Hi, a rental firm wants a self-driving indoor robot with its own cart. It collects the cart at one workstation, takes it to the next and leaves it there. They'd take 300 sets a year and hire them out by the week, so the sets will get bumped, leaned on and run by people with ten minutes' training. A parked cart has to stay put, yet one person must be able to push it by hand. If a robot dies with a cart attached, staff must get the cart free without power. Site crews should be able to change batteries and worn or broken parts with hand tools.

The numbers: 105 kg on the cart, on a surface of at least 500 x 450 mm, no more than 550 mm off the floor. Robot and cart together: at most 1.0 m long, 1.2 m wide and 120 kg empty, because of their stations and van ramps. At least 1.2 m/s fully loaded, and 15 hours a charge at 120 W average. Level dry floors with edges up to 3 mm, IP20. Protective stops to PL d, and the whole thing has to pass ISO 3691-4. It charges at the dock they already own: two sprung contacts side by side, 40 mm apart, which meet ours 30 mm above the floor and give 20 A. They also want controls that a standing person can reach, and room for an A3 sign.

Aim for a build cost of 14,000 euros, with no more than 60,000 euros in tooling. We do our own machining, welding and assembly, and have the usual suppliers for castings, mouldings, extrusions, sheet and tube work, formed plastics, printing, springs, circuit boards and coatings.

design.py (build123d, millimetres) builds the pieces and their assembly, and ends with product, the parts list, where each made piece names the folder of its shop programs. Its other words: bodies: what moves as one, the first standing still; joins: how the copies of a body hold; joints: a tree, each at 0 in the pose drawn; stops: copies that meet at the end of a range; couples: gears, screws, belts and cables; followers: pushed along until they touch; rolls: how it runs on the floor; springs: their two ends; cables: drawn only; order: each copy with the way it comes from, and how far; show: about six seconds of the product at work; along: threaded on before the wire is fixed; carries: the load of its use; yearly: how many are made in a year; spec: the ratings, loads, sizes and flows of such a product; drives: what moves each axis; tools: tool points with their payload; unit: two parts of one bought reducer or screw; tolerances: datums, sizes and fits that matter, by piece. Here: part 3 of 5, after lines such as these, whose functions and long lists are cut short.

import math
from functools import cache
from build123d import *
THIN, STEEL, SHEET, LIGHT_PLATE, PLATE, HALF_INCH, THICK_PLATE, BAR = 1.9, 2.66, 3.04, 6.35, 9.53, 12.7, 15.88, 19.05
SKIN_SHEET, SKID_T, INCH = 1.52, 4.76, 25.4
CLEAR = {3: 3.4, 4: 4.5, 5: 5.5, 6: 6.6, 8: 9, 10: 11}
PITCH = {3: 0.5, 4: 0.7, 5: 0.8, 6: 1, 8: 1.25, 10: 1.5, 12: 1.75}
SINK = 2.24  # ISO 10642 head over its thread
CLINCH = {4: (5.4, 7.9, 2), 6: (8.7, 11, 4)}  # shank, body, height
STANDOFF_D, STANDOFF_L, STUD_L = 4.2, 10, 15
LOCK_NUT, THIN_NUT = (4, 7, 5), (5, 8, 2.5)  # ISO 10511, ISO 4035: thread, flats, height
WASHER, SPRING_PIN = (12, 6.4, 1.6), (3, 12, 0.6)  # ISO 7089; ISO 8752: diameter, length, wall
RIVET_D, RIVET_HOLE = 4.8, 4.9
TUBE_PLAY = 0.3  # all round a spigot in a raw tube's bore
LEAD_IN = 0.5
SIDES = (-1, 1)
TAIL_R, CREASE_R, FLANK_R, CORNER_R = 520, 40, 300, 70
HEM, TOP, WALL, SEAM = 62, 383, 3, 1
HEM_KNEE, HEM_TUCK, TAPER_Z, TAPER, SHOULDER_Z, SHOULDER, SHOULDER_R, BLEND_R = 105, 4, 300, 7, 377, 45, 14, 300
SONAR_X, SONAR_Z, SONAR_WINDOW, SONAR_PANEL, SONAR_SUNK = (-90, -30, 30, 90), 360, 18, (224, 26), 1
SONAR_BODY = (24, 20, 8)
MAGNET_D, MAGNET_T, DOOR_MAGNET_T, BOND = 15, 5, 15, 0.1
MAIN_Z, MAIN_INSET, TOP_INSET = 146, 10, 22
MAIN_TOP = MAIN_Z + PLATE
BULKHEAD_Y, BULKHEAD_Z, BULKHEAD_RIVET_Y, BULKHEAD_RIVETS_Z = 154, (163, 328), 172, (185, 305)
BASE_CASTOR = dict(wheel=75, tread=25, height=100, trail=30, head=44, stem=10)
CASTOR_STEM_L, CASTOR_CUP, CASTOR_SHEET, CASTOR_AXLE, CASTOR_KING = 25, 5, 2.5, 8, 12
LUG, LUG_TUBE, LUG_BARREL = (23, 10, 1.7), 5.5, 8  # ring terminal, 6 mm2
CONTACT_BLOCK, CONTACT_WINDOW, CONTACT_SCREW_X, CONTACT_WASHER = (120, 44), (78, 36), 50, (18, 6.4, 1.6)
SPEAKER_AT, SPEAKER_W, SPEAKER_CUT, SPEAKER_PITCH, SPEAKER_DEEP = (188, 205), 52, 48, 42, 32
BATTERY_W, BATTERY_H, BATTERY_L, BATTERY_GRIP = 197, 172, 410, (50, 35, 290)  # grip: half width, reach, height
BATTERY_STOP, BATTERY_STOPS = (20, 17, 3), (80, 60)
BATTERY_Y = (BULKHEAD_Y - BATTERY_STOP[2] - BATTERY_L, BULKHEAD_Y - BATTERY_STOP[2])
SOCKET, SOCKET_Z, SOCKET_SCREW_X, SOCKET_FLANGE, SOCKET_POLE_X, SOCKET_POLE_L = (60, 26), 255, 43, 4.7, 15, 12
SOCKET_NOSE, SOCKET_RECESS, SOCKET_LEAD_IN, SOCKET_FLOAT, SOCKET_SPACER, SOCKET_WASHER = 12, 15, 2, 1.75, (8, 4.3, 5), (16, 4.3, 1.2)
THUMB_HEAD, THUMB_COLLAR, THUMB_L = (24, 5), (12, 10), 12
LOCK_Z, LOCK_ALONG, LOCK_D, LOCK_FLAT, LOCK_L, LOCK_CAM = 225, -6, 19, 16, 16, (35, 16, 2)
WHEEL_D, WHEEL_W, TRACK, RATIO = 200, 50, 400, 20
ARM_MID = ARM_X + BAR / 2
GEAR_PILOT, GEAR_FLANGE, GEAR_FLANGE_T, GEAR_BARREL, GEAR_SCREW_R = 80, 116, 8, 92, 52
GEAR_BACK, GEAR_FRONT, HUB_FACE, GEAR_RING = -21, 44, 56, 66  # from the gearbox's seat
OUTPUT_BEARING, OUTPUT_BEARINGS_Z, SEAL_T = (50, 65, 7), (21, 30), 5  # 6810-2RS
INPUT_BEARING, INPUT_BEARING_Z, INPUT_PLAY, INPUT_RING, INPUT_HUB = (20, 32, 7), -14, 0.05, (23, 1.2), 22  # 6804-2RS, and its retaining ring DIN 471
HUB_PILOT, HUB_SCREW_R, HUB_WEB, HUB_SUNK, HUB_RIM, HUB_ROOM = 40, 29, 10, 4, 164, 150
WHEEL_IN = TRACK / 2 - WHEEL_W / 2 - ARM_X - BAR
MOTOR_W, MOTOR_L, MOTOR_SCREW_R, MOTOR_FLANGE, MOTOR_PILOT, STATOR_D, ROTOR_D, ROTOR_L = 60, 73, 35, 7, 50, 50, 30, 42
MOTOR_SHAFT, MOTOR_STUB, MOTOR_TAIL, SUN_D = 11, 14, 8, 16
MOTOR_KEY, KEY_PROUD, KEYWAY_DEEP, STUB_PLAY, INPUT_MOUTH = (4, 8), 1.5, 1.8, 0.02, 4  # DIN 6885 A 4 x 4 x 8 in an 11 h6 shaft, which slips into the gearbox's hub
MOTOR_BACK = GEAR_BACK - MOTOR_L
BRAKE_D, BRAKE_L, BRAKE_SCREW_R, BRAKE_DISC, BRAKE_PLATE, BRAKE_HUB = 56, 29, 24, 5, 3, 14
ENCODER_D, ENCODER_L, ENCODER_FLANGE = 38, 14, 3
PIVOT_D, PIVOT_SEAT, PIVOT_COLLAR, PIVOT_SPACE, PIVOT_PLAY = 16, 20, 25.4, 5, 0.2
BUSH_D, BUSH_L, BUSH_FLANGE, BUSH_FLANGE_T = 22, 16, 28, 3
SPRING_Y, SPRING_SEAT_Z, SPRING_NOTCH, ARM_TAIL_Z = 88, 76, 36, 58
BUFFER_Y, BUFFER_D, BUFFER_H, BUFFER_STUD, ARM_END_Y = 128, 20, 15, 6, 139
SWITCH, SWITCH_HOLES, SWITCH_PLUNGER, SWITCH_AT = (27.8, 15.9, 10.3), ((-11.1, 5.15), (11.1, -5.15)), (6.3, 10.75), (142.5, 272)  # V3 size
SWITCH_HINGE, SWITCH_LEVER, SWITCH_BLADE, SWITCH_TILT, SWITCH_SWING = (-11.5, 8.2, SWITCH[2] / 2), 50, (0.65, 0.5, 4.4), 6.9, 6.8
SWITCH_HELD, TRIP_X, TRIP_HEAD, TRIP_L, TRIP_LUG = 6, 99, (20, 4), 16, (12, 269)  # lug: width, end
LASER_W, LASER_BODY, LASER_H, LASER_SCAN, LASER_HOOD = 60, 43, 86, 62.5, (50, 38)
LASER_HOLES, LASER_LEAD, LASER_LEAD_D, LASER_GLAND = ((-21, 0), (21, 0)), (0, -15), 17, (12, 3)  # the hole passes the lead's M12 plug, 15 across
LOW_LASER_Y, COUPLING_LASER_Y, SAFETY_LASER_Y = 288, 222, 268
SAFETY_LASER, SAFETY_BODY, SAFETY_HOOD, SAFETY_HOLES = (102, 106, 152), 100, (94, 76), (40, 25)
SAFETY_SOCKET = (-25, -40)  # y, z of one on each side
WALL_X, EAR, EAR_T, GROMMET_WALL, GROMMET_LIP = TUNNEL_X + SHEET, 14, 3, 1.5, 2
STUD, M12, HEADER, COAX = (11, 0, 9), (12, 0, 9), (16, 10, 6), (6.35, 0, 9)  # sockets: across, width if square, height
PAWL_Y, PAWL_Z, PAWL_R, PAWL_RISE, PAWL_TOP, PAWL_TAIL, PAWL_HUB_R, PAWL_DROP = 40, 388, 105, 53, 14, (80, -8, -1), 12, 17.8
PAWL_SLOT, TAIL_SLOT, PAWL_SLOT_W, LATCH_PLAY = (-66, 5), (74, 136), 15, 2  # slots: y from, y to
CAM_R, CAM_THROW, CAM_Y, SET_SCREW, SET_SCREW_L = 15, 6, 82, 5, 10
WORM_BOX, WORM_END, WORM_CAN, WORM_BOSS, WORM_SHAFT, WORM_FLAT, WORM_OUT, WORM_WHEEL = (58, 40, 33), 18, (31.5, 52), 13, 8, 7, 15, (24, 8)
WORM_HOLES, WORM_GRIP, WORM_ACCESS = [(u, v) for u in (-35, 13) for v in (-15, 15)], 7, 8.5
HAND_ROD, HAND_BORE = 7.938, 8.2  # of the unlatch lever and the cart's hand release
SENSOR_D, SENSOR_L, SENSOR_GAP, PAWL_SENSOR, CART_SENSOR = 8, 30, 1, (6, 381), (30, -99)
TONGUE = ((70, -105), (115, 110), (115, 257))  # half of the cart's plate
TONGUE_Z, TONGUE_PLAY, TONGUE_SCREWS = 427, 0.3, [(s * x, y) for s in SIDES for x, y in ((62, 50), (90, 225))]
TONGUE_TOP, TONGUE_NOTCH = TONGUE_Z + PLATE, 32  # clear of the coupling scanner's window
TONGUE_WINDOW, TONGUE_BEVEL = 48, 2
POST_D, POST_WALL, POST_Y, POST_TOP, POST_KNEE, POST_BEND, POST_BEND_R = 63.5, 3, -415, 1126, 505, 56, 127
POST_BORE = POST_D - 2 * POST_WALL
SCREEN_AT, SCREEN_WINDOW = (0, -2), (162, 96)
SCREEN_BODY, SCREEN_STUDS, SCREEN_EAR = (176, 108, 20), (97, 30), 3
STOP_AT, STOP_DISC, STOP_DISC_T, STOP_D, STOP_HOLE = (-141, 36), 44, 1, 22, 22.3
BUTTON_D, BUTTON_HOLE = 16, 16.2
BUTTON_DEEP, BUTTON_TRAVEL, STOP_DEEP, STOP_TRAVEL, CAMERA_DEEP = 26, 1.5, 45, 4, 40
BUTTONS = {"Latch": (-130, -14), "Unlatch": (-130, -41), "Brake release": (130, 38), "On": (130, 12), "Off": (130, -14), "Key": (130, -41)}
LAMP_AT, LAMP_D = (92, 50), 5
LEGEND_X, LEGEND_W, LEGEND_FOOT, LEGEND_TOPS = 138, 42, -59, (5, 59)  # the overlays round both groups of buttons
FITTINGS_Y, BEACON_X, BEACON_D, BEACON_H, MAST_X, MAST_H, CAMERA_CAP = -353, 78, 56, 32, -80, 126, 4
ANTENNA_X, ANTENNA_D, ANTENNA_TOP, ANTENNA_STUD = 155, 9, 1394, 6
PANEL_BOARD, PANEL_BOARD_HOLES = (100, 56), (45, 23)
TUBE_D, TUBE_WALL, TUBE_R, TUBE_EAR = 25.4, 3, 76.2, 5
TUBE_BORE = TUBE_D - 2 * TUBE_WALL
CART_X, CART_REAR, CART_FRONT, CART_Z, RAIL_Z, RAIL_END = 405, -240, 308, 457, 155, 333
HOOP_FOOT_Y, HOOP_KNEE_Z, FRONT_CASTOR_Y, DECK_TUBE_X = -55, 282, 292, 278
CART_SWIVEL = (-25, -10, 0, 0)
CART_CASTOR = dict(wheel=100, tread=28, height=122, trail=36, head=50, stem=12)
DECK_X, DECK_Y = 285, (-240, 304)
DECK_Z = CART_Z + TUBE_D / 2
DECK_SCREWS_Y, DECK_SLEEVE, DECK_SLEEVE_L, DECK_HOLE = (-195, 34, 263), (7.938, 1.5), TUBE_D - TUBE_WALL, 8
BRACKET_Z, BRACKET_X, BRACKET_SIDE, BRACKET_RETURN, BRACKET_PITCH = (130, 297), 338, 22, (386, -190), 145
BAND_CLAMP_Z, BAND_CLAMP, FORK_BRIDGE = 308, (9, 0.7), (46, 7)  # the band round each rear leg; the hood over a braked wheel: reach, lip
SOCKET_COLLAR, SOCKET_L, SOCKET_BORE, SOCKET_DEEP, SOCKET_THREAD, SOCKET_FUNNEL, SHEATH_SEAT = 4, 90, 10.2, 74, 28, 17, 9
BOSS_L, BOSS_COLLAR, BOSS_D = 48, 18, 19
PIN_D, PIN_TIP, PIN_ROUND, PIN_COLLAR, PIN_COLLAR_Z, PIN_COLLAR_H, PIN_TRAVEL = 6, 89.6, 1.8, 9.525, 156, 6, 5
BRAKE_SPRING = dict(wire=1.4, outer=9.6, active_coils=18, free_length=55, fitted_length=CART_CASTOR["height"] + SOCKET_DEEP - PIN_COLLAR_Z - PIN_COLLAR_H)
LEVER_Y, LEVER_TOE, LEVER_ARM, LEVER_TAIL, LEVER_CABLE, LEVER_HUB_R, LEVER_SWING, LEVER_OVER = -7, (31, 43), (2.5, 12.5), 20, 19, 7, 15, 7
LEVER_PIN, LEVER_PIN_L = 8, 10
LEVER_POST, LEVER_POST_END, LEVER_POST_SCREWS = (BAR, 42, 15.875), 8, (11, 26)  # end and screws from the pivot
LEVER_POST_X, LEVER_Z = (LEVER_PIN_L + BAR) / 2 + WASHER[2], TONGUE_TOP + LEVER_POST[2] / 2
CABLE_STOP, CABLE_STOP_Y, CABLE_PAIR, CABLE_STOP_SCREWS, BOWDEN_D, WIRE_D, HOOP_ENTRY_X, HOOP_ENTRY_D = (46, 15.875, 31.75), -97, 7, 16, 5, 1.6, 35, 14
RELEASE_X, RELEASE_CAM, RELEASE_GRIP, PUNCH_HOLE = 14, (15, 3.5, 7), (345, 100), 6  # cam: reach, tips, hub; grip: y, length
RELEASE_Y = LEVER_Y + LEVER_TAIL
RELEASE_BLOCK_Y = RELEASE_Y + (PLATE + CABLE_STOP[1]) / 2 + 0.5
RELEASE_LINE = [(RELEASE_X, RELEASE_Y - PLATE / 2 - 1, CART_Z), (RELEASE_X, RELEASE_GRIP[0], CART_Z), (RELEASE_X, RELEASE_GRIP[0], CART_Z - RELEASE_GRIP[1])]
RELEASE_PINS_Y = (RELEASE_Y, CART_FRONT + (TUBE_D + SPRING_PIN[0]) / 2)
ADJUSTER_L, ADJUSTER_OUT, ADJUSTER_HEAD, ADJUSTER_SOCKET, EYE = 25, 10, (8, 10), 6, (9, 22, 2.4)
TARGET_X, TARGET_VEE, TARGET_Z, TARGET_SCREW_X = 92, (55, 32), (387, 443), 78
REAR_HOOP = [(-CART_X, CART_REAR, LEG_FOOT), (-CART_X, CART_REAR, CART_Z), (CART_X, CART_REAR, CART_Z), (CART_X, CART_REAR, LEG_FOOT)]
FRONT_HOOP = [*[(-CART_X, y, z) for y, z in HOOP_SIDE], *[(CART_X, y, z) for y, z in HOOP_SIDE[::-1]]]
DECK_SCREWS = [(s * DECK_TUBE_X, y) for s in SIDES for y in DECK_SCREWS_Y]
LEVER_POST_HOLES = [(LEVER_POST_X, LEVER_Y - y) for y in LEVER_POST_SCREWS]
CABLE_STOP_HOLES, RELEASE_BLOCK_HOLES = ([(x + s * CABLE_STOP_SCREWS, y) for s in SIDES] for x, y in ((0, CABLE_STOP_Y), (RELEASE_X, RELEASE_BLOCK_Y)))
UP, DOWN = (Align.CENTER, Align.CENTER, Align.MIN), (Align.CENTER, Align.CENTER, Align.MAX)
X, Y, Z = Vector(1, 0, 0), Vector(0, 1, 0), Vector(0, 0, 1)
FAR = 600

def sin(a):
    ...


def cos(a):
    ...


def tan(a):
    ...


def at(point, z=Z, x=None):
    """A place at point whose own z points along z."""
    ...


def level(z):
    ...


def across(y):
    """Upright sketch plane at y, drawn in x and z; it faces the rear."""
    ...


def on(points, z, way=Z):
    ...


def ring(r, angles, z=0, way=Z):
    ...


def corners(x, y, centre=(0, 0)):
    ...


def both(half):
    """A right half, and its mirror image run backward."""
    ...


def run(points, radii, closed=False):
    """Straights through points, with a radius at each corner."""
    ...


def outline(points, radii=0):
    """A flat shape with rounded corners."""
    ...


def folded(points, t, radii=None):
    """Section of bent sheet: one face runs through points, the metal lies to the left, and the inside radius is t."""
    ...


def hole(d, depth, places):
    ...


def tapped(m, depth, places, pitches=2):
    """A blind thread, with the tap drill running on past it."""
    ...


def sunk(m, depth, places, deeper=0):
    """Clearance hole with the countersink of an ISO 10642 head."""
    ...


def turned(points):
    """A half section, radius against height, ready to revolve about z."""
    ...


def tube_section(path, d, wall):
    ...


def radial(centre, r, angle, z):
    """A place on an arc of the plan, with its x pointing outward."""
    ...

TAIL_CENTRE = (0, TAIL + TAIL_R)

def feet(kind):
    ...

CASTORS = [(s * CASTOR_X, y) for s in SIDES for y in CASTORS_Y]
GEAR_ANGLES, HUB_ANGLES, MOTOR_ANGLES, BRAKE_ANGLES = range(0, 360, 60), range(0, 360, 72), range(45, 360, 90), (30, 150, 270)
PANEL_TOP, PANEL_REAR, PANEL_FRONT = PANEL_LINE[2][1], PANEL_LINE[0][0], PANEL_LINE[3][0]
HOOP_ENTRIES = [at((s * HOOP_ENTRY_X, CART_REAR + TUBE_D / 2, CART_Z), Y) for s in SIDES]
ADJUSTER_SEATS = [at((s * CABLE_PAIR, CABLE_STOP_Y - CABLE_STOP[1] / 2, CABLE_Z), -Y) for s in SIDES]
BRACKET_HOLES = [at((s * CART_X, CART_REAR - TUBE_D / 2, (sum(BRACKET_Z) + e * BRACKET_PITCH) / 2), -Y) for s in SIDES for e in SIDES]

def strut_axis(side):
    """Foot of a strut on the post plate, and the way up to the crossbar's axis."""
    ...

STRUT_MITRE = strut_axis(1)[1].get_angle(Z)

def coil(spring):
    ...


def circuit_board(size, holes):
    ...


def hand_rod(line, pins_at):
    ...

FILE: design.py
def legend(side):
    top = LEGEND_TOPS[side > 0]
    with BuildPart() as overlay:
        with BuildSketch():
            with Locations((side * LEGEND_X, LEGEND_FOOT)):
                RectangleRounded(LEGEND_W, top - LEGEND_FOOT, 4, align=(Align.CENTER, Align.MIN))
        extrude(amount=STOP_DISC_T)
        hole(BUTTON_HOLE, STOP_DISC_T, on([p for p in BUTTONS.values() if side * p[0] > 0], STOP_DISC_T))
    return overlay.part


def make_left_overlay():
    return legend(-1)


def make_right_overlay():
    return legend(1)


def make_panel_board():
    return circuit_board(PANEL_BOARD, PANEL_BOARD_HOLES)


# ---- Cart
def make_rear_hoop():
    path = Wire(run(REAR_HOOP, TUBE_R))
    with BuildPart() as hoop:
        sweep(tube_section(path, TUBE_D, TUBE_WALL), path)
        hole(HOOP_ENTRY_D, TUBE_D / 2, HOOP_ENTRIES)  # for the brake cables
        hole(3, TUBE_D / 2, BRACKET_HOLES)
    return hoop.part


def make_front_hoop():
    path = Wire(run(FRONT_HOOP, TUBE_R))
    with BuildPart() as hoop:
        sweep(tube_section(path, TUBE_D, TUBE_WALL), path)
        hole(TUBE_D, 2 * TUBE_D, [at((s * CART_X, HOOP_FOOT_Y + TUBE_D, RAIL_Z), Y) for s in SIDES])  # coped to the rails
        hole(HAND_BORE, TUBE_D, [at((RELEASE_X, CART_FRONT + TUBE_D / 2, CART_Z), Y)])
    return hoop.part


def cart_tube(start, end):
    with BuildPart() as tube:
        with BuildSketch(across(end)):
            Circle(TUBE_D / 2)
            Circle(TUBE_BORE / 2, mode=Mode.SUBTRACT)
        extrude(amount=end - start)
    return tube.part


def make_cart_rail():
    with BuildPart() as rail:
        add(cart_tube(CART_REAR + TUBE_EAR, RAIL_END))
        hole(TUBE_D, 2 * TUBE_D, [Pos(0, CART_REAR, TUBE_D)])
        hole(BOSS_D, 2 * TUBE_D, [Pos(0, FRONT_CASTOR_Y, TUBE_D)])
    return rail.part


def make_deck_tube():
    with BuildPart() as tube:
        add(cart_tube(CART_REAR + TUBE_EAR, CART_FRONT - TUBE_EAR))
        hole(TUBE_D, 2 * TUBE_D, [at((TUBE_D, y, 0), X) for y in (CART_REAR, CART_FRONT)])
        hole(DECK_HOLE, 2 * TUBE_D, [Pos(0, y, TUBE_D) for y in DECK_SCREWS_Y])
    return tube.part


def make_deck_sleeve():  # takes the screw's clamp through the tube and hides its head
    d, wall = DECK_SLEEVE
    with BuildPart() as sleeve:
        Cylinder(d / 2, DECK_SLEEVE_L, align=DOWN)
        Hole(d / 2 - wall)
    return sleeve.part


def make_leg_bracket():
    """About the right rear leg: a flat face for the robot's lasers to see, and a return that sheds knocks. Two screws place it for welding."""
    r = TUBE_D / 2
    line = [(BRACKET_RETURN[0] - CART_X, BRACKET_RETURN[1] - CART_REAR), (BRACKET_X - CART_X, -r - SKIN_SHEET), (r + SKIN_SHEET, -r - SKIN_SHEET), (r + SKIN_SHEET, BRACKET_SIDE - r)]
    with BuildPart() as bracket:
        extrude(folded(line, SKIN_SHEET), (BRACKET_Z[1] - BRACKET_Z[0]) / 2, both=True)
        hole(CLEAR[3], SKIN_SHEET, [at((0, -r, e * BRACKET_PITCH / 2), Y) for e in SIDES])
    return bracket.part


def make_leg_socket():
    r, funnel = TUBE_BORE / 2 - TUBE_PLAY, SOCKET_FUNNEL / 2
    with BuildPart() as socket:
        revolve(turned([(0, 0), (TUBE_D / 2, 0), (TUBE_D / 2, SOCKET_COLLAR), (r, SOCKET_COLLAR), (r, SOCKET_L - LEAD_IN), (r - LEAD_IN, SOCKET_L),
                        (funnel, SOCKET_L), (0, SOCKET_L - funnel / tan(59))]), Axis.Z)  # the funnel leads the cable's sheath to its seat
        foot = [at((0, 0, 0), -Z)]
        hole(SOCKET_BORE, SOCKET_DEEP, foot)
        hole(CART_CASTOR["stem"], SOCKET_THREAD, foot)
        hole(BOWDEN_D + 0.2, SHEATH_SEAT, [Pos(0, 0, SOCKET_L)])
        hole(WIRE_D + 0.9, SOCKET_L - SOCKET_DEEP, [Pos(0, 0, SOCKET_L)])
    return socket.part


def make_castor_boss():
    r = BOSS_D / 2 - 0.05
    with BuildPart() as boss:
        revolve(turned([(0, 0), (TUBE_D / 2, 0), (TUBE_D / 2, BOSS_COLLAR), (r, BOSS_COLLAR), (r, BOSS_L - 1), (r - 1, BOSS_L), (0, BOSS_L)]), Axis.Z)
        tapped(CART_CASTOR["stem"], SOCKET_THREAD, [at((0, 0, 0), -Z)])
    return boss.part


def make_brake_pin():
    stem = PIN_COLLAR_Z - PIN_TIP
    section = [(0, 0), (PIN_D / 2, 0), (PIN_D / 2, stem), (PIN_COLLAR / 2, stem), (PIN_COLLAR / 2, stem + PIN_COLLAR_H), (0, stem + PIN_COLLAR_H)]
    with BuildPart() as pin:
        revolve(Plane.XZ * outline(section, [0, PIN_ROUND, 0, 0, 0, 0]), Axis.Z)  # the round end spares the tread
        hole(WIRE_D + 0.1, PIN_COLLAR_H + 1, [Pos(0, 0, stem + PIN_COLLAR_H)])  # the cable is swaged in
    return pin.part


def make_brake_spring():
    return coil(BRAKE_SPRING)


def make_cart_deck():
    with BuildPart() as deck:
        with BuildSketch(level(DECK_Z)):
            with Locations((0, DECK_Y[0])):
                RectangleRounded(2 * DECK_X, DECK_Y[1] - DECK_Y[0], 4, align=(Align.CENTER, Align.MIN))
        extrude(amount=HALF_INCH)
        tapped(4, 9.9, on(DECK_SCREWS, DECK_Z, -Z), 1.6)
        tapped(6, 8.9, on(TONGUE_SCREWS, DECK_Z, -Z), 1.6)
    return deck.part

def make_cart_plate():
    catch = PAWL_Y - math.sqrt(PAWL_R**2 - (TONGUE_Z - PAWL_Z) ** 2) - LATCH_PLAY
    with BuildPart() as plate:
        with BuildSketch(level(TONGUE_Z)):
            add(outline(both(TONGUE), [6, 40, 3, 3, 40, 6]))
            with Locations((0, catch)):
                RectangleRounded(PAWL_SLOT_W + 1, TONGUE_WINDOW, 1, align=(Align.CENTER, Align.MIN), mode=Mode.SUBTRACT)
            with Locations((0, COUPLING_LASER_Y - TONGUE_NOTCH)):
                RectangleRounded(2 * TONGUE_NOTCH, FAR, 25, align=(Align.CENTER, Align.MIN), mode=Mode.SUBTRACT)
        extrude(amount=PLATE)
        split(bisect_by=Plane((0, TONGUE[0][1] + TONGUE_BEVEL, TONGUE_Z), z_dir=(0, 1, 1)))  # rides up the skids' ramps
        hole(PUNCH_HOLE, PLATE, [Pos(RELEASE_X, RELEASE_Y, TONGUE_TOP)])  # for the release cam's pin
        sunk(6, PLATE, on(TONGUE_SCREWS, TONGUE_Z, -Z))
        sunk(5, PLATE, on(LEVER_POST_HOLES + CABLE_STOP_HOLES + RELEASE_BLOCK_HOLES, TONGUE_Z, -Z))
        tapped(4, 9, [at((s * TARGET_SCREW_X, TONGUE[2][1], TONGUE_Z + PLATE / 2), Y) for s in SIDES])
    return plate.part


def make_cart_spacer():
    with BuildPart() as spacer:
        Cylinder(BAR / 2, DECK_Z - TONGUE_TOP, align=UP)
        Hole(CLEAR[6] / 2)
    return spacer.part


def make_docking_target():
    y, (half, deep) = TONGUE[2][1], TARGET_VEE
    with BuildPart() as target:
        extrude(level(TARGET_Z[0]) * folded([(-TARGET_X, y), (-half, y), (0, y + deep), (half, y), (TARGET_X, y)], THIN), TARGET_Z[1] - TARGET_Z[0])
        hole(CLEAR[4], THIN, [at((s * TARGET_SCREW_X, y, TONGUE_Z + PLATE / 2), -Y) for s in SIDES])
    return target.part


def make_brake_lever():
    """Drawn in y and z about its pivot. The rising pawl lifts its toe, and so pulls both cables; the release cam presses its tail down to do the same."""
    (under, over), (near, far), sole = LEVER_ARM, LEVER_TOE, PAWL_Z + PAWL_RISE - LEVER_Z
    eye, top, bump = EYE[0] / 2, LEVER_CABLE + EYE[0] / 2, 2.5
    points = [(0, 1 - LEVER_HUB_R), (LEVER_TAIL + bump, -2 * bump), (LEVER_TAIL + bump, 0), (eye, 0), (eye, top), (-eye, top), (-eye, over),
              (-far, over), (-far, sole), (-near, sole), (-near, under), (0, under)]
    with BuildPart() as lever:
        with BuildSketch(Plane.YZ):
            add(outline(points, [0, bump - 0.1, bump - 0.1, 0, eye - 0.1, eye - 0.1, 3, 6, 2, 2, 2, 0]))
            Circle(LEVER_HUB_R)
        extrude(amount=PLATE / 2, both=True)
        hole(LEVER_PIN + 0.1, PLATE, [at((PLATE / 2, 0, 0), X)])
        hole(CLEAR[4], PLATE, [at((PLATE / 2, 0, LEVER_CABLE), X)])
    return lever.part


def make_lever_post():
    with BuildPart() as post:
        with Locations((LEVER_POST_X, LEVER_Y + LEVER_POST_END, TONGUE_TOP)):
            Box(*LEVER_POST, align=(Align.CENTER, Align.MAX, Align.MIN))
        hole(6, BAR, [at((LEVER_POST_X - BAR / 2, LEVER_Y, LEVER_Z), -X)])
        hole(5, LEVER_POST[2], on(LEVER_POST_HOLES, TONGUE_TOP, -Z))
    return post.part


def make_cable_stop():
    with BuildPart() as block:
        with Locations((0, CABLE_STOP_Y, TONGUE_TOP)):
            Box(*CABLE_STOP, align=UP)
        tapped(5, 13, on(CABLE_STOP_HOLES, TONGUE_TOP, -Z))
        hole(5, CABLE_STOP[1], ADJUSTER_SEATS)
    return block.part


def make_release_block():
    with BuildPart() as block:
        with Locations((RELEASE_X, RELEASE_BLOCK_Y, TONGUE_TOP)):
            Box(*CABLE_STOP, align=UP)
        tapped(5, 13, on(RELEASE_BLOCK_HOLES, TONGUE_TOP, -Z))
        hole(HAND_BORE, CABLE_STOP[1], [at((RELEASE_X, RELEASE_BLOCK_Y + CABLE_STOP[1] / 2, CART_Z), Y)])
    return block.part


def make_release_rod():
    """Its handle hangs at the cart's front, and takes the brakes off only while it is held to the right."""
    return hand_rod(RELEASE_LINE, [(RELEASE_X, y) for y in RELEASE_PINS_Y])


def make_release_cam():
    """A rocker: one tip presses the lever's tail, and the other meets the deck long before dead centre, so the brake springs always turn it back."""
    reach, tip, hub = RELEASE_CAM
    lean = math.degrees(math.asin((hub - tip) / reach))
    x, y = reach + tip / sin(lean), hub / cos(lean)
    with BuildPart() as cam:
        extrude(outline([(x, 0), (0, y), (-x, 0), (0, -y)], [tip, hub, tip, hub]), PLATE / 2, both=True)
        hole(HAND_BORE - 0.1, PLATE, [Pos(0, 0, PLATE / 2)])
        hole(SPRING_PIN[0], 2 * hub, [at((0, hub, 0), Y)])
    return cam.part


# ---- Bought: fasteners
@cache
def make_screw(standard, d, length):
    with BuildPart() as body:
        Cylinder(d / 2, length, align=DOWN)
        chamfer(body.edges().sort_by(Axis.Z)[0], 0.6 * PITCH[d])
        if standard == "ISO4762":
            top, key = d, {3: 2.5, 4: 3, 5: 4, 6: 5}[d]
            Cylinder({3: 5.5, 4: 7, 5: 8.5, 6: 10}[d] / 2, top, align=UP)
        elif standard == "ISO7380":
            top, key, rim = 0.55 * d, {3: 2, 4: 2.5, 5: 3, 6: 4}[d], {3: 5.7, 4: 7.6, 5: 9.5, 6: 10.5}[d] / 2
            revolve(Plane.XZ * outline([(0, 0), (rim, 0), (rim, 0.4 * top), (0.55 * rim, top), (0, top)]), Axis.Z)
        else:
            top, key = 0, {3: 2, 4: 2.5, 5: 3, 6: 4, 10: 6}[d]
            Cone(0, SINK * d / 2, SINK * d / 2, align=DOWN)
        with BuildSketch(level(top)):
            RegularPolygon(key / 2, 6, major_radius=False)
        extrude(amount=-0.35 * d, mode=Mode.SUBTRACT)
    return body.part


def make_nut(d, flats, height):
    with BuildPart() as nut:
        with BuildSketch():
            RegularPolygon(flats / 2, 6, major_radius=False)
            Circle(d / 2, mode=Mode.SUBTRACT)
        extrude(amount=height)
    return nut.part


def make_dome_nut():
    with BuildPart() as nut:
        add(make_nut(6, 10, 4.8))
        revolve(Plane.XZ * outline([(0, 4.8), (4.75, 4.8), (4.75, 12), (0, 12)], [0, 0, 4.7, 0]), Axis.Z)
        hole(6, 7.2, [at((0, 0, 0), -Z)])
    return nut.part


def make_clinch_nut(m):
    shank, body, height = CLINCH[m]
    with BuildPart() as nut:
        Cylinder(body / 2, height, align=UP)
        Cylinder(shank / 2, 0.9, align=DOWN)
        Hole(m / 2)
    return nut.part


def make_sleeve(d, bore, length):
    """Standoffs, plain bushes, washers; with no bore, pins, studs and magnets."""
    with BuildPart() as sleeve:
        Cylinder(d / 2, length, align=UP)
        if bore:
            Hole(bore / 2)
    return sleeve.part


def make_rivet():
    grip = 2 * SHEET
    with BuildPart() as rivet:
        revolve(turned([(0, 1), (1.5, 2), (3.5, 1.6), (5, 0.7), (5, 0), (RIVET_D / 2, 0), (RIVET_D / 2, -grip), (3.5, -grip), (3.5, -grip - 2), (2.5, -grip - 5), (0, -grip - 5)]), Axis.Z)
    return rivet.part


def make_shoulder_screw(d, length):
    thread, reach, head, height, key = {8: (6, 11, 13, 5.5, 4), 10: (8, 13, 16, 7, 5)}[d]  # ISO 7379
    with BuildPart() as body:
        Cylinder(thread / 2, reach, align=DOWN)
        Cylinder(d / 2, length, align=UP)
        with Locations((0, 0, length)):
            Cylinder(head / 2, height, align=UP)
        with BuildSketch(level(length + height)):
            RegularPolygon(key / 2, 6, major_radius=False)
        extrude(amount=-0.6 * height, mode=Mode.SUBTRACT)
    return body.part


def make_thumb_screw():
    with BuildPart() as body:
        Cylinder(3, THUMB_L, align=DOWN)
        Cylinder(THUMB_COLLAR[0] / 2, THUMB_COLLAR[1], align=UP)
        with Locations((0, 0, THUMB_COLLAR[1])):
            Cylinder(THUMB_HEAD[0] / 2, THUMB_HEAD[1], align=UP)
    return body.part


def make_trip_screw():
    with BuildPart() as body:
        Cylinder(THIN_NUT[0] / 2, TRIP_L, align=DOWN)
        Cylinder(TRIP_HEAD[0] / 2, TRIP_HEAD[1], align=UP)
    return body.part


def make_battery_stop():
    foot, tip, height = BATTERY_STOP
    with BuildPart() as stop:
        Cone(tip / 2, foot / 2, height, align=DOWN)
    return stop.part


def make_spring_pin():
    d, length, wall = SPRING_PIN
    with BuildPart() as pin:
        Cylinder(d / 2, length)
        Hole(d / 2 - wall)
        Box(0.6 * wall, d, length, align=(Align.CENTER, Align.MAX, Align.CENTER), mode=Mode.SUBTRACT)
    return pin.part


def make_weld_stud():
    with BuildPart() as stud:
        Cylinder(1.5, STANDOFF_L, align=UP)
        Cylinder(2.75, 0.8, align=UP)
    return stud.part


def make_set_screw():
    with BuildPart() as body:
        Cylinder(SET_SCREW / 2, SET_SCREW_L, align=DOWN)
        chamfer(body.edges().sort_by(Axis.Z)[0], 0.7)
    return body.part


def make_pivot_bush():
    with BuildPart() as bush:
        Cylinder(BUSH_FLANGE / 2, BUSH_FLANGE_T, align=UP)
        Cylinder(BUSH_D / 2, BUSH_L - BUSH_FLANGE_T, align=DOWN)
        Hole(PIVOT_D / 2)
    return bush.part


def make_rubber_buffer():
    with BuildPart() as buffer:
        Cylinder(BUFFER_D / 2, BUFFER_H, align=UP)
        Cylinder(3, BUFFER_STUD, align=DOWN)
    return buffer.part


def make_grommet(length, width, t):
    with BuildPart() as grommet:
        with BuildSketch():
            SlotOverall(length, width)
        extrude(amount=t)
        with BuildSketch(level(-GROMMET_WALL), level(t)):
            SlotOverall(length + 2 * GROMMET_LIP, width + 2 * GROMMET_LIP)
        extrude(amount=GROMMET_WALL)
        with BuildSketch():
            SlotOverall(length - 2 * GROMMET_WALL, width - 2 * GROMMET_WALL)
        extrude(amount=3 * t, both=True, mode=Mode.SUBTRACT)
    return grommet.part


def make_cable_bush(seat, bore):
    """Snaps into a tube's wall; z = 0 is the tube's crown."""
    with BuildPart() as bush:
        revolve(turned([(bore / 2, -POST_WALL), (seat / 2 + 0.1, -POST_WALL), (seat / 2 + 0.1, 0), (seat / 2 + 1.5, 0), (seat / 2 + 1, 1.5), (bore / 2, 1.5)]), Axis.Z)
    return bush.part


def make_ring_terminal():
    """About its stud; the wire leaves along x."""
    length, width, t = LUG
    end = length - width / 2
    with BuildPart() as lug:
        Cylinder(width / 2, t, align=UP)
        Box(end - LUG_BARREL + 1, LUG_TUBE, t, align=(Align.MIN, Align.CENTER, Align.MIN))
        with Locations(at((end, 0, LUG_TUBE / 2 + 0.05), X)):
            Cylinder(LUG_TUBE / 2, LUG_BARREL, align=DOWN)
            Cylinder(2, LUG_BARREL - 2, align=DOWN, mode=Mode.SUBTRACT)
        hole(CONTACT_WASHER[1], t, [Pos(0, 0, t)])
    return lug.part


def make_cable_eye():
    """About its screw; the wire leaves along x, pinched by a small screw, so that a cable can be changed."""
    width, length, t = EYE
    with BuildPart() as eye:
        Cylinder(width / 2, t, align=UP)
        Box(length - width / 2, 5, t, align=(Align.MIN, Align.CENTER, Align.MIN))
        with Locations((length - width, 0, t)):
            Cylinder(2.25, 2.5, align=UP)
        hole(4.3, t, [Pos(0, 0, t)])
    return eye.part


def make_cable_adjuster():
    d, length = ADJUSTER_HEAD
    with BuildPart() as adjuster:
        Cylinder(2.5, ADJUSTER_L, align=DOWN)
        Cylinder(d / 2, length, align=UP)
        hole(BOWDEN_D + 0.2, ADJUSTER_SOCKET, [Pos(0, 0, length)])
        Hole(WIRE_D / 2 + 0.4)
    return adjuster.part


def make_rail_plug():
    with BuildPart() as plug:
        Cylinder(TUBE_D / 2, 4, align=UP)
        fillet(plug.edges().sort_by(Axis.Z)[-1], 2.5)
        Cylinder(TUBE_BORE / 2 + 0.15, 13, align=DOWN)
        Cylinder(TUBE_BORE / 2 - 1.6, 13, align=DOWN, mode=Mode.SUBTRACT)
    return plug.part


def make_band_clamp():
    width, t = BAND_CLAMP
    with BuildPart() as clamp:
        Cylinder(TUBE_D / 2 + t, width, align=UP)
        with Locations(at((0, TUBE_D / 2 + 4, width / 2), X)):
            Cylinder(4, 20)  # the worm's housing
        Cylinder(TUBE_D / 2, width, align=UP, mode=Mode.SUBTRACT)
    return clamp.part


# ---- Bought: castors, about the top of the head; the wheel trails toward +x
def make_castor_head(castor, hollow=False):
    with BuildPart() as head:
        Cylinder(castor["head"] / 2, CASTOR_CUP, align=DOWN)
        fillet(head.edges().sort_by(Axis.Z)[-1], CASTOR_CUP / 2)
        Cylinder(CASTOR_KING / 2, CASTOR_CUP + CASTOR_SHEET + 2.4, align=DOWN)
        with Locations((0, 0, -CASTOR_CUP - CASTOR_SHEET - 0.4)):
            Cylinder(CASTOR_KING / 2 + 2.5, 2, align=DOWN)
        Cylinder(castor["stem"] / 2, CASTOR_STEM_L, align=UP)
        chamfer(head.edges().sort_by(Axis.Z)[-1], 1)
        if hollow:
            Hole(PIN_D / 2 + 0.1)
    return head.part


def castor_axle(castor):
    return Location((castor["trail"], 0, castor["wheel"] / 2 - castor["height"]), (90, 0, 0))


def make_castor_fork(castor, braked=False):
    top, hub, crown = -CASTOR_CUP - 0.2, castor["tread"] + 4, 0.35 * castor["head"]
    x, _, z = castor_axle(castor).position
    with BuildPart() as fork:
        with BuildSketch(level(top)):
            Circle(castor["head"] / 2)
            Rectangle(2 * crown, hub + 2 * CASTOR_SHEET)
            Circle(CASTOR_KING / 2 + 0.1, mode=Mode.SUBTRACT)
        extrude(amount=-CASTOR_SHEET)
        leg = outline([(-crown, top), (-crown, top - 12), (x - 2, z - 14), (x + 14, z - 6), (crown + 4, top - 10), (crown, top)], [0, 8, 8, 8, 8, 0])
        for s in SIDES:
            extrude(across(s * (hub + CASTOR_SHEET) / 2) * leg, CASTOR_SHEET / 2, both=True)
        if braked:
            reach, lip = FORK_BRIDGE
            with Locations((crown, 0, top)):
                Box(reach - crown, hub + 2 * CASTOR_SHEET, CASTOR_SHEET + lip, align=(Align.MIN, Align.CENTER, Align.MAX))
            with Locations((crown, 0, top - CASTOR_SHEET)):
                Box(reach - crown - CASTOR_SHEET, hub, lip, align=(Align.MIN, Align.CENTER, Align.MAX), mode=Mode.SUBTRACT)
        with Locations(castor_axle(castor)):
            Cylinder(CASTOR_AXLE / 2, hub)
        with BuildSketch(*[Plane(castor_axle(castor) * at((0, 0, s * hub / 2), s * Z)) for s in SIDES]):
            RegularPolygon(0.8 * CASTOR_AXLE, 6, major_radius=False)  # the axle's head and nut
        extrude(amount=CASTOR_SHEET + 5)
    return fork.part


def make_castor_wheel(castor):
    with BuildPart() as wheel:
        with Locations(castor_axle(castor)):
            Cylinder(castor["wheel"] / 2, castor["tread"])
            fillet(wheel.edges().filter_by(GeomType.CIRCLE), 0.3 * castor["tread"])
            Cylinder(0.37 * castor["wheel"], castor["tread"], mode=Mode.SUBTRACT)
            Cylinder(0.37 * castor["wheel"], castor["tread"] / 2)
            Cylinder(1.15 * CASTOR_AXLE, castor["tread"] + 3.6)
            Cylinder(CASTOR_AXLE / 2 + 0.1, 2 * castor["tread"], mode=Mode.SUBTRACT)
    return wheel.part


# ---- Bought: wheel drive, about the gearbox's seat on the arm, z outboard
def make_gearbox_housing():
    bearing, seat, shoulder = OUTPUT_BEARING[1] / 2, INPUT_BEARING[1] / 2, INPUT_BEARING_Z + INPUT_BEARING[2]
    with BuildPart() as housing:
        revolve(turned([(MOTOR_PILOT / 2, GEAR_BACK), (GEAR_PILOT / 2 - 1, GEAR_BACK), (GEAR_PILOT / 2 - 0.02, GEAR_BACK + 1), (GEAR_PILOT / 2 - 0.02, 0), (GEAR_FLANGE / 2, 0),
                        (GEAR_FLANGE / 2, GEAR_FLANGE_T), (GEAR_BARREL / 2, GEAR_FLANGE_T), (GEAR_BARREL / 2, GEAR_FRONT - 2), (GEAR_BARREL / 2 - 2, GEAR_FRONT), (bearing, GEAR_FRONT),
                        (bearing, OUTPUT_BEARINGS_Z[0]), (bearing - 2, OUTPUT_BEARINGS_Z[0]), (bearing - 2, 16), (GEAR_RING / 2, 16), (GEAR_RING / 2, -4),
                        (seat - 1.5, -4), (seat - 1.5, shoulder), (seat, shoulder), (seat, INPUT_BEARING_Z), (MOTOR_PILOT / 2, INPUT_BEARING_Z)]), Axis.Z)
        hole(CLEAR[6], GEAR_FLANGE_T, ring(GEAR_SCREW_R, GEAR_ANGLES, GEAR_FLANGE_T))
        hole(4, 12, ring(MOTOR_SCREW_R, MOTOR_ANGLES, GEAR_BACK, -Z))
    return housing.part


def make_gearbox_output():  # one of its two stages, with the planets at their pitch circles
    """Planet carrier and output flange."""
    spindle, planet = OUTPUT_BEARING[0] / 2, (GEAR_RING - SUN_D) / 4
    with BuildPart() as output:
        revolve(turned([(0, 15), (spindle + 2, 15), (spindle + 2, OUTPUT_BEARINGS_Z[0]), (spindle, OUTPUT_BEARINGS_Z[0]), (spindle, GEAR_FRONT - 0.5), (spindle + 3, GEAR_FRONT - 0.5),
                        (spindle + 3, GEAR_FRONT + 0.5), (HUB_SCREW_R + 8, GEAR_FRONT + 0.5), (HUB_SCREW_R + 8, HUB_FACE), (HUB_PILOT / 2 - 0.02, HUB_FACE),
                        (HUB_PILOT / 2 - 0.02, HUB_FACE + 4), (HUB_PILOT / 2 - 1, HUB_FACE + 5), (0, HUB_FACE + 5)]), Axis.Z)
        with Locations(*ring(SUN_D / 2 + planet, BRAKE_ANGLES)):
            Cylinder(planet - 0.2, 14, align=UP)
            Cylinder(4, 16, align=UP)
        hole(6, 11.5, ring(HUB_SCREW_R, HUB_ANGLES, HUB_FACE))
    return output.part


def make_gearbox_input():  # the retaining ring is drawn as part of it
    """Sun gear, with a keyed hub for the motor's shaft. A shoulder and a retaining ring hold it in the input bearing."""
    bore, mouth, floor = MOTOR_SHAFT / 2, GEAR_BACK + INPUT_MOUTH, GEAR_BACK + MOTOR_STUB + 1
    journal, clip, back, front = INPUT_BEARING[0] / 2, INPUT_RING[0] / 2, INPUT_BEARING_Z - INPUT_PLAY, INPUT_BEARING_Z + INPUT_BEARING[2] + INPUT_PLAY
    with BuildPart() as sun:
        revolve(turned([(bore, mouth + LEAD_IN), (bore + LEAD_IN, mouth), (journal, mouth), (journal, back - INPUT_RING[1]), (clip, back - INPUT_RING[1]), (clip, back), (journal, back),
                        (journal, front), (INPUT_HUB / 2, front), (INPUT_HUB / 2, -2), (SUN_D / 2, -2), (SUN_D / 2, 14), (0, 14), (0, floor), (bore, floor)]), Axis.Z)
        with Locations((0, 0, mouth)):
            Box(MOTOR_KEY[0] + STUB_PLAY, bore + KEYWAY_DEEP, floor - mouth, align=(Align.CENTER, Align.MIN, Align.MIN), mode=Mode.SUBTRACT)
    return sun.part


def make_ball_bearing(bore, outside, width):
    with BuildPart() as bearing:
        add(make_sleeve(outside, bore + 0.1, width))
        with BuildSketch(level(0), level(width)):
            Circle(outside / 2 - 2)
            Circle(bore / 2 + 2, mode=Mode.SUBTRACT)
        extrude(amount=0.5, both=True, mode=Mode.SUBTRACT)
    return bearing.part


def make_output_seal():
    bore, outside = OUTPUT_BEARING[0] / 2 + 0.05, OUTPUT_BEARING[1] / 2
    with BuildPart() as seal:
        revolve(turned([(outside, 0), (outside, SEAL_T), (bore + 1, SEAL_T), (bore, 1.5), (bore + 2, 1), (bore + 3, SEAL_T - 1.5), (outside - 1.5, SEAL_T - 1.5), (outside - 1.5, 0)]), Axis.Z)
    return seal.part


def make_motor_housing():
    with BuildPart() as housing:
        with BuildSketch(level(GEAR_BACK)):
            Rectangle(MOTOR_W, MOTOR_W)
            Circle(GEAR_PILOT / 2 - 1, mode=Mode.INTERSECT)
        extrude(amount=-MOTOR_L)
        hole(11, MOTOR_L - MOTOR_FLANGE, ring(MOTOR_SCREW_R + 1, MOTOR_ANGLES, MOTOR_BACK, -Z))  # flutes for the screws
        hole(CLEAR[4], MOTOR_FLANGE, ring(MOTOR_SCREW_R, MOTOR_ANGLES, GEAR_BACK))
        with Locations((0, 0, GEAR_BACK)):
            Cylinder(MOTOR_PILOT / 2 - 0.02, 3, align=UP)
        with Locations((0, MOTOR_W / 2, MOTOR_BACK + 20)):
            Box(18, 20, 20)  # power socket
        hole(STATOR_D, MOTOR_L - 20, [Pos(0, 0, GEAR_BACK - 9)])
        hole(MOTOR_SHAFT + 0.1, MOTOR_L + 3, [Pos(0, 0, GEAR_BACK + 3)])
        hole(3, 10, ring(BRAKE_SCREW_R, BRAKE_ANGLES, MOTOR_BACK, -Z))
    return housing.part


def make_motor_stator():
    with BuildPart() as stator:
        with Locations((0, 0, GEAR_BACK - 10)):
            Cylinder(STATOR_D / 2, ROTOR_L + 9, align=DOWN)
            Cylinder(ROTOR_D / 2 + 0.4, ROTOR_L + 9, align=DOWN, mode=Mode.SUBTRACT)
    return stator.part


def make_motor_rotor():
    stub, tip, end = (MOTOR_SHAFT - STUB_PLAY) / 2, GEAR_BACK + MOTOR_STUB, MOTOR_BACK - BRAKE_L - ENCODER_L + 3
    with BuildPart() as rotor:
        revolve(turned([(0, tip), (stub - LEAD_IN, tip), (stub, tip - LEAD_IN), (stub, GEAR_BACK - 14), (ROTOR_D / 2, GEAR_BACK - 14), (ROTOR_D / 2, GEAR_BACK - 14 - ROTOR_L),
                        (MOTOR_SHAFT / 2, GEAR_BACK - 14 - ROTOR_L), (MOTOR_SHAFT / 2, MOTOR_BACK), (MOTOR_TAIL / 2, MOTOR_BACK), (MOTOR_TAIL / 2, end), (0, end)]), Axis.Z)
        with BuildSketch(across(0)):
            with Locations((0, GEAR_BACK + (INPUT_MOUTH + MOTOR_STUB) / 2)):
                SlotOverall(*MOTOR_KEY[::-1], rotation=90)  # key for the gearbox's hub
        extrude(amount=-MOTOR_SHAFT / 2 - KEY_PROUD)
        with Locations((0, MOTOR_TAIL / 2, MOTOR_BACK - 5)):
            Box(2, 1.8, 8)  # key for the brake's hub
    return rotor.part


def make_brake_body():
    low = BRAKE_DISC + BRAKE_PLATE + 0.15
    with BuildPart() as body:
        with Locations((0, 0, MOTOR_BACK - low)):
            Cylinder(BRAKE_D / 2, BRAKE_L - low, align=DOWN)
        with Locations((0, 0, MOTOR_BACK - BRAKE_DISC - 0.05)):
            Cylinder(BRAKE_D / 2 - 0.5, BRAKE_PLATE, align=DOWN)  # armature
        with Locations(*ring(BRAKE_SCREW_R, BRAKE_ANGLES, MOTOR_BACK)):
            Cylinder(2.75, low + 1, align=DOWN)
        hole(BRAKE_HUB + 1, BRAKE_L, [Pos(0, 0, MOTOR_BACK)])
        hole(3.2, BRAKE_L, ring(BRAKE_SCREW_R, BRAKE_ANGLES, MOTOR_BACK))
    return body.part


def make_brake_disc():
    with BuildPart() as disc:
        with Locations((0, 0, MOTOR_BACK - 0.05)):
            Cylinder(BRAKE_SCREW_R - 3.75, BRAKE_DISC - 0.05, align=DOWN)
            Cylinder(BRAKE_HUB / 2, 10, align=DOWN)
            Cylinder(MOTOR_TAIL / 2, 10, align=DOWN, mode=Mode.SUBTRACT)
            Box(2, MOTOR_TAIL / 2 + 1, 10, align=(Align.CENTER, Align.MIN, Align.MAX), mode=Mode.SUBTRACT)
    return disc.part


def make_encoder_body():
    seat = MOTOR_BACK - BRAKE_L
    with BuildPart() as body:
        with Locations((0, 0, seat)):
            Cylinder(BRAKE_D / 2, ENCODER_FLANGE, align=DOWN)
            Cylinder(ENCODER_D / 2, ENCODER_L, align=DOWN)
        with Locations((0, ENCODER_D / 2, seat - ENCODER_L / 2 - 1)):
            Box(14, 14, 8)  # socket
        hole(ENCODER_D - 6, ENCODER_L - 6, [Pos(0, 0, seat - 4)])
        hole(MOTOR_TAIL + 1, 4, [Pos(0, 0, seat)])
        hole(3.2, ENCODER_FLANGE, ring(BRAKE_SCREW_R, BRAKE_ANGLES, seat))
    return body.part


def make_encoder_disc():
    with BuildPart() as disc:
        with Locations((0, 0, MOTOR_BACK - BRAKE_L - 4.5)):
            Cylinder(ENCODER_D / 2 - 4, 1, align=DOWN)
            Cylinder(6.5, 6, align=DOWN)
            Cylinder(MOTOR_TAIL / 2, 6, align=DOWN, mode=Mode.SUBTRACT)
    return disc.part


def make_wheel_hub():
    out = WHEEL_IN + WHEEL_W
    with BuildPart() as hub:
        revolve(turned([(HUB_PILOT / 2, HUB_FACE), (HUB_ROOM / 2, HUB_FACE), (HUB_ROOM / 2, WHEEL_IN), (HUB_RIM / 2, WHEEL_IN), (HUB_RIM / 2, out), (HUB_ROOM / 2, out),
                        (HUB_ROOM / 2 - 3, HUB_FACE + HUB_WEB), (HUB_PILOT / 2, HUB_FACE + HUB_WEB)]), Axis.Z)
        hole(CLEAR[6], HUB_WEB, ring(HUB_SCREW_R, HUB_ANGLES, HUB_FACE + HUB_WEB))
        hole(11, HUB_SUNK, ring(HUB_SCREW_R, HUB_ANGLES, HUB_FACE + HUB_WEB))
    return hub.part


def make_tyre():
    with BuildPart() as tyre:
        revolve(Plane.XZ * outline([(HUB_RIM / 2, WHEEL_IN), (WHEEL_D / 2, WHEEL_IN), (WHEEL_D / 2, WHEEL_IN + WHEEL_W), (HUB_RIM / 2, WHEEL_IN + WHEEL_W)], [0, 7, 7, 0]), Axis.Z)
    return tyre.part


# ---- Bought: sensors
def make_laser_body():
    with BuildPart() as body:
        with BuildSketch():
            RectangleRounded(LASER_W, LASER_W, 8)
        extrude(amount=LASER_BODY)
        chamfer(body.edges().group_by(Axis.Z)[-1], 1.5)
        hole(3, 8, on(LASER_HOLES, 0, -Z))
        with Locations(at((*LASER_LEAD, 0), -Z), at((LASER_W / 2, 0, 18), X)):  # its fixed lead leaves by either gland
            Cylinder(LASER_GLAND[0] / 2, LASER_GLAND[1], align=UP)
    return body.part


def make_laser_window():
    with BuildPart() as window:
        with Locations((0, 0, LASER_BODY)):
            Cone(LASER_HOOD[0] / 2, LASER_HOOD[1] / 2, LASER_H - LASER_BODY, align=UP)
        fillet(window.edges().sort_by(Axis.Z)[-1], 2)
    return window.part


def make_safety_laser_body():  # hangs head down
    with BuildPart() as body:
        with BuildSketch():
            RectangleRounded(*SAFETY_LASER[:2], 14)
        extrude(amount=-SAFETY_BODY)
        hole(5, 11, on(corners(*SAFETY_HOLES), 0))
        with Locations(*[at((s * SAFETY_LASER[0] / 2, *SAFETY_SOCKET), s * X) for s in SIDES]):
            Cylinder(M12[0] / 2, M12[2], align=UP)  # safety signals at the left, data at the right
    return body.part


def make_safety_laser_window():
    with BuildPart() as window:
        with Locations((0, 0, -SAFETY_BODY)):
            Cone(SAFETY_HOOD[1] / 2, SAFETY_HOOD[0] / 2, SAFETY_LASER[2] - SAFETY_BODY, align=DOWN)
    return window.part


def make_sonar():
    with BuildPart() as sonar:
        Box(*SONAR_BODY, align=DOWN)
        fillet(sonar.edges().filter_by(Axis.Z), 3)
        hole(SONAR_WINDOW - 4, 0.5, [Pos()])  # the membrane
    return sonar.part


def make_switch_body():
    with BuildPart() as body:
        Box(*SWITCH, align=UP)
        fillet(body.edges().filter_by(Axis.Z), 1)
        with Locations(SWITCH_HINGE):
            with Locations(*[(0, 0, e * (SWITCH[2] / 2 - 1.2)) for e in SIDES]):
                Box(3, 2, 2.4)  # ears for the lever's pin
            Cylinder(0.8, SWITCH[2] - 2, mode=Mode.SUBTRACT)
        hole(3.1, SWITCH[2], on(SWITCH_HOLES, SWITCH[2]))
        hole(4, 6, [at((SWITCH_PLUNGER[0], SWITCH[1] / 2, SWITCH[2] / 2), Y)])
        with Locations((-9, -SWITCH[1] / 2 - 3.5, SWITCH[2] / 2)):
            Box(0.5, 9, 4.8)
        with Locations(*[(SWITCH[0] / 2 + 3.5, y, SWITCH[2] / 2) for y in (4.5, -1.5)]):
            Box(9, 0.5, 4.8)
    return body.part


def make_switch_lever():
    with BuildPart() as lever:
        with Locations(Location(SWITCH_HINGE, (0, 0, SWITCH_TILT))):
            Cylinder(0.7, SWITCH[2] - 2.2)
            with Locations((SWITCH_LEVER / 2, SWITCH_BLADE[0], 0)):
                Box(SWITCH_LEVER, *SWITCH_BLADE[1:])
        with Locations(at((*SWITCH_PLUNGER, SWITCH[2] / 2), Y) * Pos(0, 0, 0.1)):
            Cylinder(1.5, 4, align=DOWN)
    return lever.part


def make_sensor():  # its sensing face lies on z = 0
    with BuildPart() as sensor:
        Cylinder(SENSOR_D / 2, SENSOR_L - 4, align=DOWN)
        Cylinder(SENSOR_D / 2 - 1, SENSOR_L, align=DOWN)
    return sensor.part


def make_speaker():
    with BuildPart() as speaker:
        with BuildSketch():
            RectangleRounded(SPEAKER_W, SPEAKER_W, 5)
        extrude(amount=1)
        revolve(turned([(0, 0), (SPEAKER_CUT / 2 - 0.5, 0), (15, -18), (20, -18), (20, -SPEAKER_DEEP), (0, -SPEAKER_DEEP)]), Axis.Z)
        with Locations((0, 0, 1)):
            Cone(7, SPEAKER_CUT / 2 - 3, 11, align=DOWN, mode=Mode.SUBTRACT)
        hole(CLEAR[3], 1, on(corners(SPEAKER_PITCH / 2, SPEAKER_PITCH / 2), 1))
    return speaker.part


# ---- Bought: supply and control
def make_battery():
    half, reach, height = BATTERY_GRIP
    with BuildPart() as battery:
        with BuildSketch(across(BATTERY_Y[1])):
            with Locations((0, MAIN_TOP)):
                RectangleRounded(BATTERY_W, BATTERY_H, 6, align=(Align.CENTER, Align.MIN))
        extrude(amount=BATTERY_L)
        chamfer(battery.edges().group_by(Axis.Y)[-1], SOCKET_LEAD_IN)
        bow = folded([(-half, BATTERY_Y[0]), (-half, BATTERY_Y[0] - reach), (half, BATTERY_Y[0] - reach), (half, BATTERY_Y[0])], 8)
        extrude(level(height) * bow, 10, both=True)
        with Locations((0, BATTERY_Y[1], SOCKET_Z)):
            Box(SOCKET[0] + 0.4, 2 * SOCKET_RECESS, SOCKET[1] + 0.4, mode=Mode.SUBTRACT)
    return battery.part


def make_battery_socket():
    face = BULKHEAD_Y + SHEET + SOCKET_SPACER[2] - SOCKET_FLANGE  # the battery pushes its flange on to the washers
    with BuildPart() as socket:
        with BuildSketch(across(face)):
            with Locations((0, SOCKET_Z)):
                RectangleRounded(*SOCKET, 3)
        extrude(amount=face - BATTERY_Y[1] + SOCKET_NOSE)
        chamfer(socket.edges().group_by(Axis.Y)[0], SOCKET_LEAD_IN + 0.5)  # finds the battery's recess
        with Locations((0, face + SOCKET_FLANGE / 2, SOCKET_Z)):
            Box(2 * SOCKET_SCREW_X + 20, SOCKET_FLANGE, SOCKET[1] + 12)
        with Locations(*[at((s * SOCKET_POLE_X, BULKHEAD_Y + SHEET, SOCKET_Z), Y) for s in SIDES]):
            Cylinder(6, SOCKET_POLE_L, align=UP)
        with Locations(at((0, BULKHEAD_Y + SHEET, SOCKET_Z + 8), Y, X)):
            Box(12, 8, SOCKET_POLE_L, align=UP)  # the gauge's bus
        hole(SOCKET_SPACER[0] + 2 * SOCKET_FLOAT, SOCKET_FLANGE, [at((s * SOCKET_SCREW_X, face, SOCKET_Z), -Y) for s in SIDES])
    return socket.part


def make_lock_barrel():
    with BuildPart() as barrel:
        Cylinder(LOCK_D / 2, LOCK_L, align=DOWN)
        Box(2 * LOCK_D, LOCK_FLAT, 2 * LOCK_L, mode=Mode.INTERSECT)
        Cylinder(11.5, 2.5, align=UP)
        Box(1.5, 7.5, 12, mode=Mode.SUBTRACT)
    return barrel.part


def make_lock_cam():  # the plug that carries it is left in the barrel
    length, width, t = LOCK_CAM
    with BuildPart() as cam:
        extrude(level(-LOCK_L) * outline([(-width / 2, -width / 2), (length, -width / 2), (length, width / 2), (-width / 2, width / 2)], 5), -t)
    return cam.part

def make_unit(kind):
    """A cased unit on a base with an ear at each end; its sockets stand on its lid."""
    length, width, height = kind["size"]
    with BuildPart() as unit:
        with BuildSketch():
            RectangleRounded(length + 2 * EAR, 2 * (kind["holes"] + EAR / 2 + 2), 3)
        extrude(amount=EAR_T)
        with BuildSketch():
            RectangleRounded(length, width, 3)
        extrude(amount=height)
        hole(CLEAR[4], EAR_T, on(feet(kind), EAR_T))
        for x, y, (a, b, h) in kind["sockets"].values():
            with Locations((x, y, height)):
                if b:
                    Box(a, b, h, align=UP)
                    Box(a - 2, b - 2, h, align=UP, mode=Mode.SUBTRACT)
                else:
                    Cylinder(a / 2, h, align=UP)
    return unit.part


def make_worm_motor():
    length, width, height = WORM_BOX
    with BuildPart() as motor:
        with Locations((WORM_END - length / 2, 0, 0)):
            Box(length, width, height, align=DOWN)
        fillet(motor.edges().filter_by(Axis.Z), 3)
        Cylinder(WORM_BOSS / 2, 1, align=UP)
        with Locations(at((WORM_END - length, 0, -height / 2), -X)):
            Cylinder(WORM_CAN[0] / 2, WORM_CAN[1], align=UP)
            Cylinder(5, WORM_CAN[1] + 2.4, align=UP)
        hole(WORM_SHAFT + 0.1, height - 1, [Pos(0, 0, 1)])
        with Locations((0, 0, -height / 2)):
            Cylinder(WORM_WHEEL[0] / 2 + 0.1, WORM_WHEEL[1] + 0.2, mode=Mode.SUBTRACT)
        hole(4, 6, on(WORM_HOLES, 0))
    return motor.part


def make_worm_shaft():
    with BuildPart() as shaft:
        with Locations((0, 0, WORM_OUT)):
            Cylinder(WORM_SHAFT / 2, WORM_OUT + WORM_BOX[2] - 3, align=DOWN)
            with Locations((0, WORM_FLAT, 0)):
                Box(WORM_SHAFT, WORM_SHAFT, 12, align=DOWN, mode=Mode.SUBTRACT)
        with Locations((0, 0, -WORM_BOX[2] / 2)):
            Cylinder(WORM_WHEEL[0] / 2, WORM_WHEEL[1])  # the worm wheel
    return shaft.part


# ---- Bought: fittings of the panel, each about the face that it seats on
def make_touchscreen():
    with BuildPart() as screen:
        Box(*SCREEN_BODY, align=DOWN)
        Box(SCREEN_WINDOW[0] - 1, SCREEN_WINDOW[1] - 1, 1, align=UP)
        with Locations(*[(0, e * SCREEN_STUDS[1], 0) for e in SIDES]):
            Box(2 * SCREEN_STUDS[0] + 10, 12, SCREEN_EAR, align=DOWN)
        hole(CLEAR[3] + 0.4, SCREEN_EAR, on(corners(*SCREEN_STUDS), 0))
        hole(6.5, 1, on(corners(*SCREEN_STUDS), 0))
    return screen.part


def make_stop_body():
    with BuildPart() as body:
        revolve(turned([(0, -19), (STOP_D / 2, -19), (STOP_D / 2, 0), (14.75, 0), (14.75, 6), (12, 8), (9.05, 8), (9.05, -STOP_TRAVEL), (0, -STOP_TRAVEL)]), Axis.Z)
    return body.part


def make_stop_head():
    with BuildPart() as head:
        revolve(Plane.XZ * outline([(0, 0), (9, 0), (9, 13), (15, 13), (15, 26), (0, 27)], [0, 0, 0, 1.5, 4, 0]), Axis.Z)
    return head.part


def make_stop_contacts():
    with BuildPart() as contacts:
        with Locations((0, 0, -13)):
            Box(29.5, 29.5, 8, align=DOWN)
            with GridLocations(10, 0, 2, 1):
                Box(9.7, 34, STOP_DEEP - 13, align=DOWN)
        hole(STOP_D, 6, [Pos(0, 0, -13)])
    return contacts.part


def make_button_body():
    with BuildPart() as body:
        revolve(turned([(0, -BUTTON_DEEP), (7, -BUTTON_DEEP), (7, -15), (BUTTON_D / 2, -15), (BUTTON_D / 2, 0), (9.5, 0), (9.5, 2), (8, 3), (6.5, 3), (6.5, -2 - BUTTON_TRAVEL), (0, -2 - BUTTON_TRAVEL)]), Axis.Z)
    return body.part


def make_button_cap(keyed=False):
    with BuildPart() as cap:
        with Locations((0, 0, -2)):
            Cylinder(6.45, 6.5, align=UP)
        fillet(cap.edges().sort_by(Axis.Z)[-1], 1.2)
        if keyed:
            with Locations((0, 0, 2)):
                Box(1.5, 7, 4, align=UP, mode=Mode.SUBTRACT)
    return cap.part


def make_lamp():
    with BuildPart() as lamp:  # 5 mm LED
        revolve(Plane.XZ * outline([(0, 0), (2.9, 0), (2.9, 1), (LAMP_D / 2, 1), (LAMP_D / 2, 8.6), (0, 8.6)], [0, 0, 0, 0, 2.4, 0]), Axis.Z)
        Box(3, 0.5, 4, align=DOWN)
    return lamp.part


def make_beacon():
    r = BEACON_D / 2
    with BuildPart() as beacon:
        revolve(Plane.XZ * outline([(0, -14), (STOP_D / 2, -14), (STOP_D / 2, 0), (r - 2, 0), (r - 2, 9), (r, 10), (r, BEACON_H), (0, BEACON_H)], [0, 0, 0, 0, 0, 0, 6, 0]), Axis.Z)
    return beacon.part


def make_antenna():
    r, top = ANTENNA_D / 2, ANTENNA_TOP - PANEL_TOP
    with BuildPart() as antenna:
        revolve(Plane.XZ * outline([(0, -12), (ANTENNA_STUD / 2, -12), (ANTENNA_STUD / 2, 0), (r + 0.5, 0), (r + 0.5, 24), (r, 26), (r - 1, top), (0, top)], [0, 0, 0, 0, 0, 0, 2.5, 0]), Axis.Z)
    return antenna.part


def make_camera():
    with BuildPart() as camera:
        Cylinder(POST_D / 2, CAMERA_CAP, align=UP)
        Cylinder(POST_BORE / 2 - TUBE_PLAY, 12, align=DOWN)
        Cylinder(18, CAMERA_DEEP, align=DOWN)
        hole(20, 1.5, [Pos(0, 0, CAMERA_CAP)])  # lens
    return camera.part


# ---- Where the copies stand. Of a pair, the left one comes first
def each(frames, places):
    return [f * p for f in frames for p in places]


def strut_place(side):
    foot, way = strut_axis(side)
    return at(foot, way, (way.normalized() * cos(STRUT_MITRE) - Z).normalized())


def sonar_place(x):
    r = TAIL_R - (SONAR_Z - TAPER_Z) * tan(TAPER) - (SONAR_SUNK + WALL + 2 * BOND) / cos(TAPER)
    return radial(TAIL_CENTRE, r, math.degrees(math.asin(x / r)), SONAR_Z) * at((0, 0, 0), (cos(TAPER), 0, sin(TAPER)), Y)


TRAILING = Rot(0, 0, -90)
FLIPPED = (Rot(0, 180, 0), Rot())
BASE_CASTORS = [Pos(x, y, BASE_CASTOR["height"]) * TRAILING for x, y in CASTORS]
CART_FEET = [(s * CART_X, y) for y in (CART_REAR, FRONT_CASTOR_Y) for s in SIDES]
CART_CASTORS = [Pos(x, y, CART_CASTOR["height"]) * TRAILING * Rot(0, 0, a) for (x, y), a in zip(CART_FEET, CART_SWIVEL)]
SPRING_FEET, BUFFER_FEET = [(s * ARM_MID, SPRING_Y) for s in SIDES], [(s * ARM_MID, BUFFER_Y) for s in SIDES]
SPRING_SEATS = on(SPRING_FEET, SPRING_SEAT_Z) + on(SPRING_FEET, MAIN_Z, -Z)
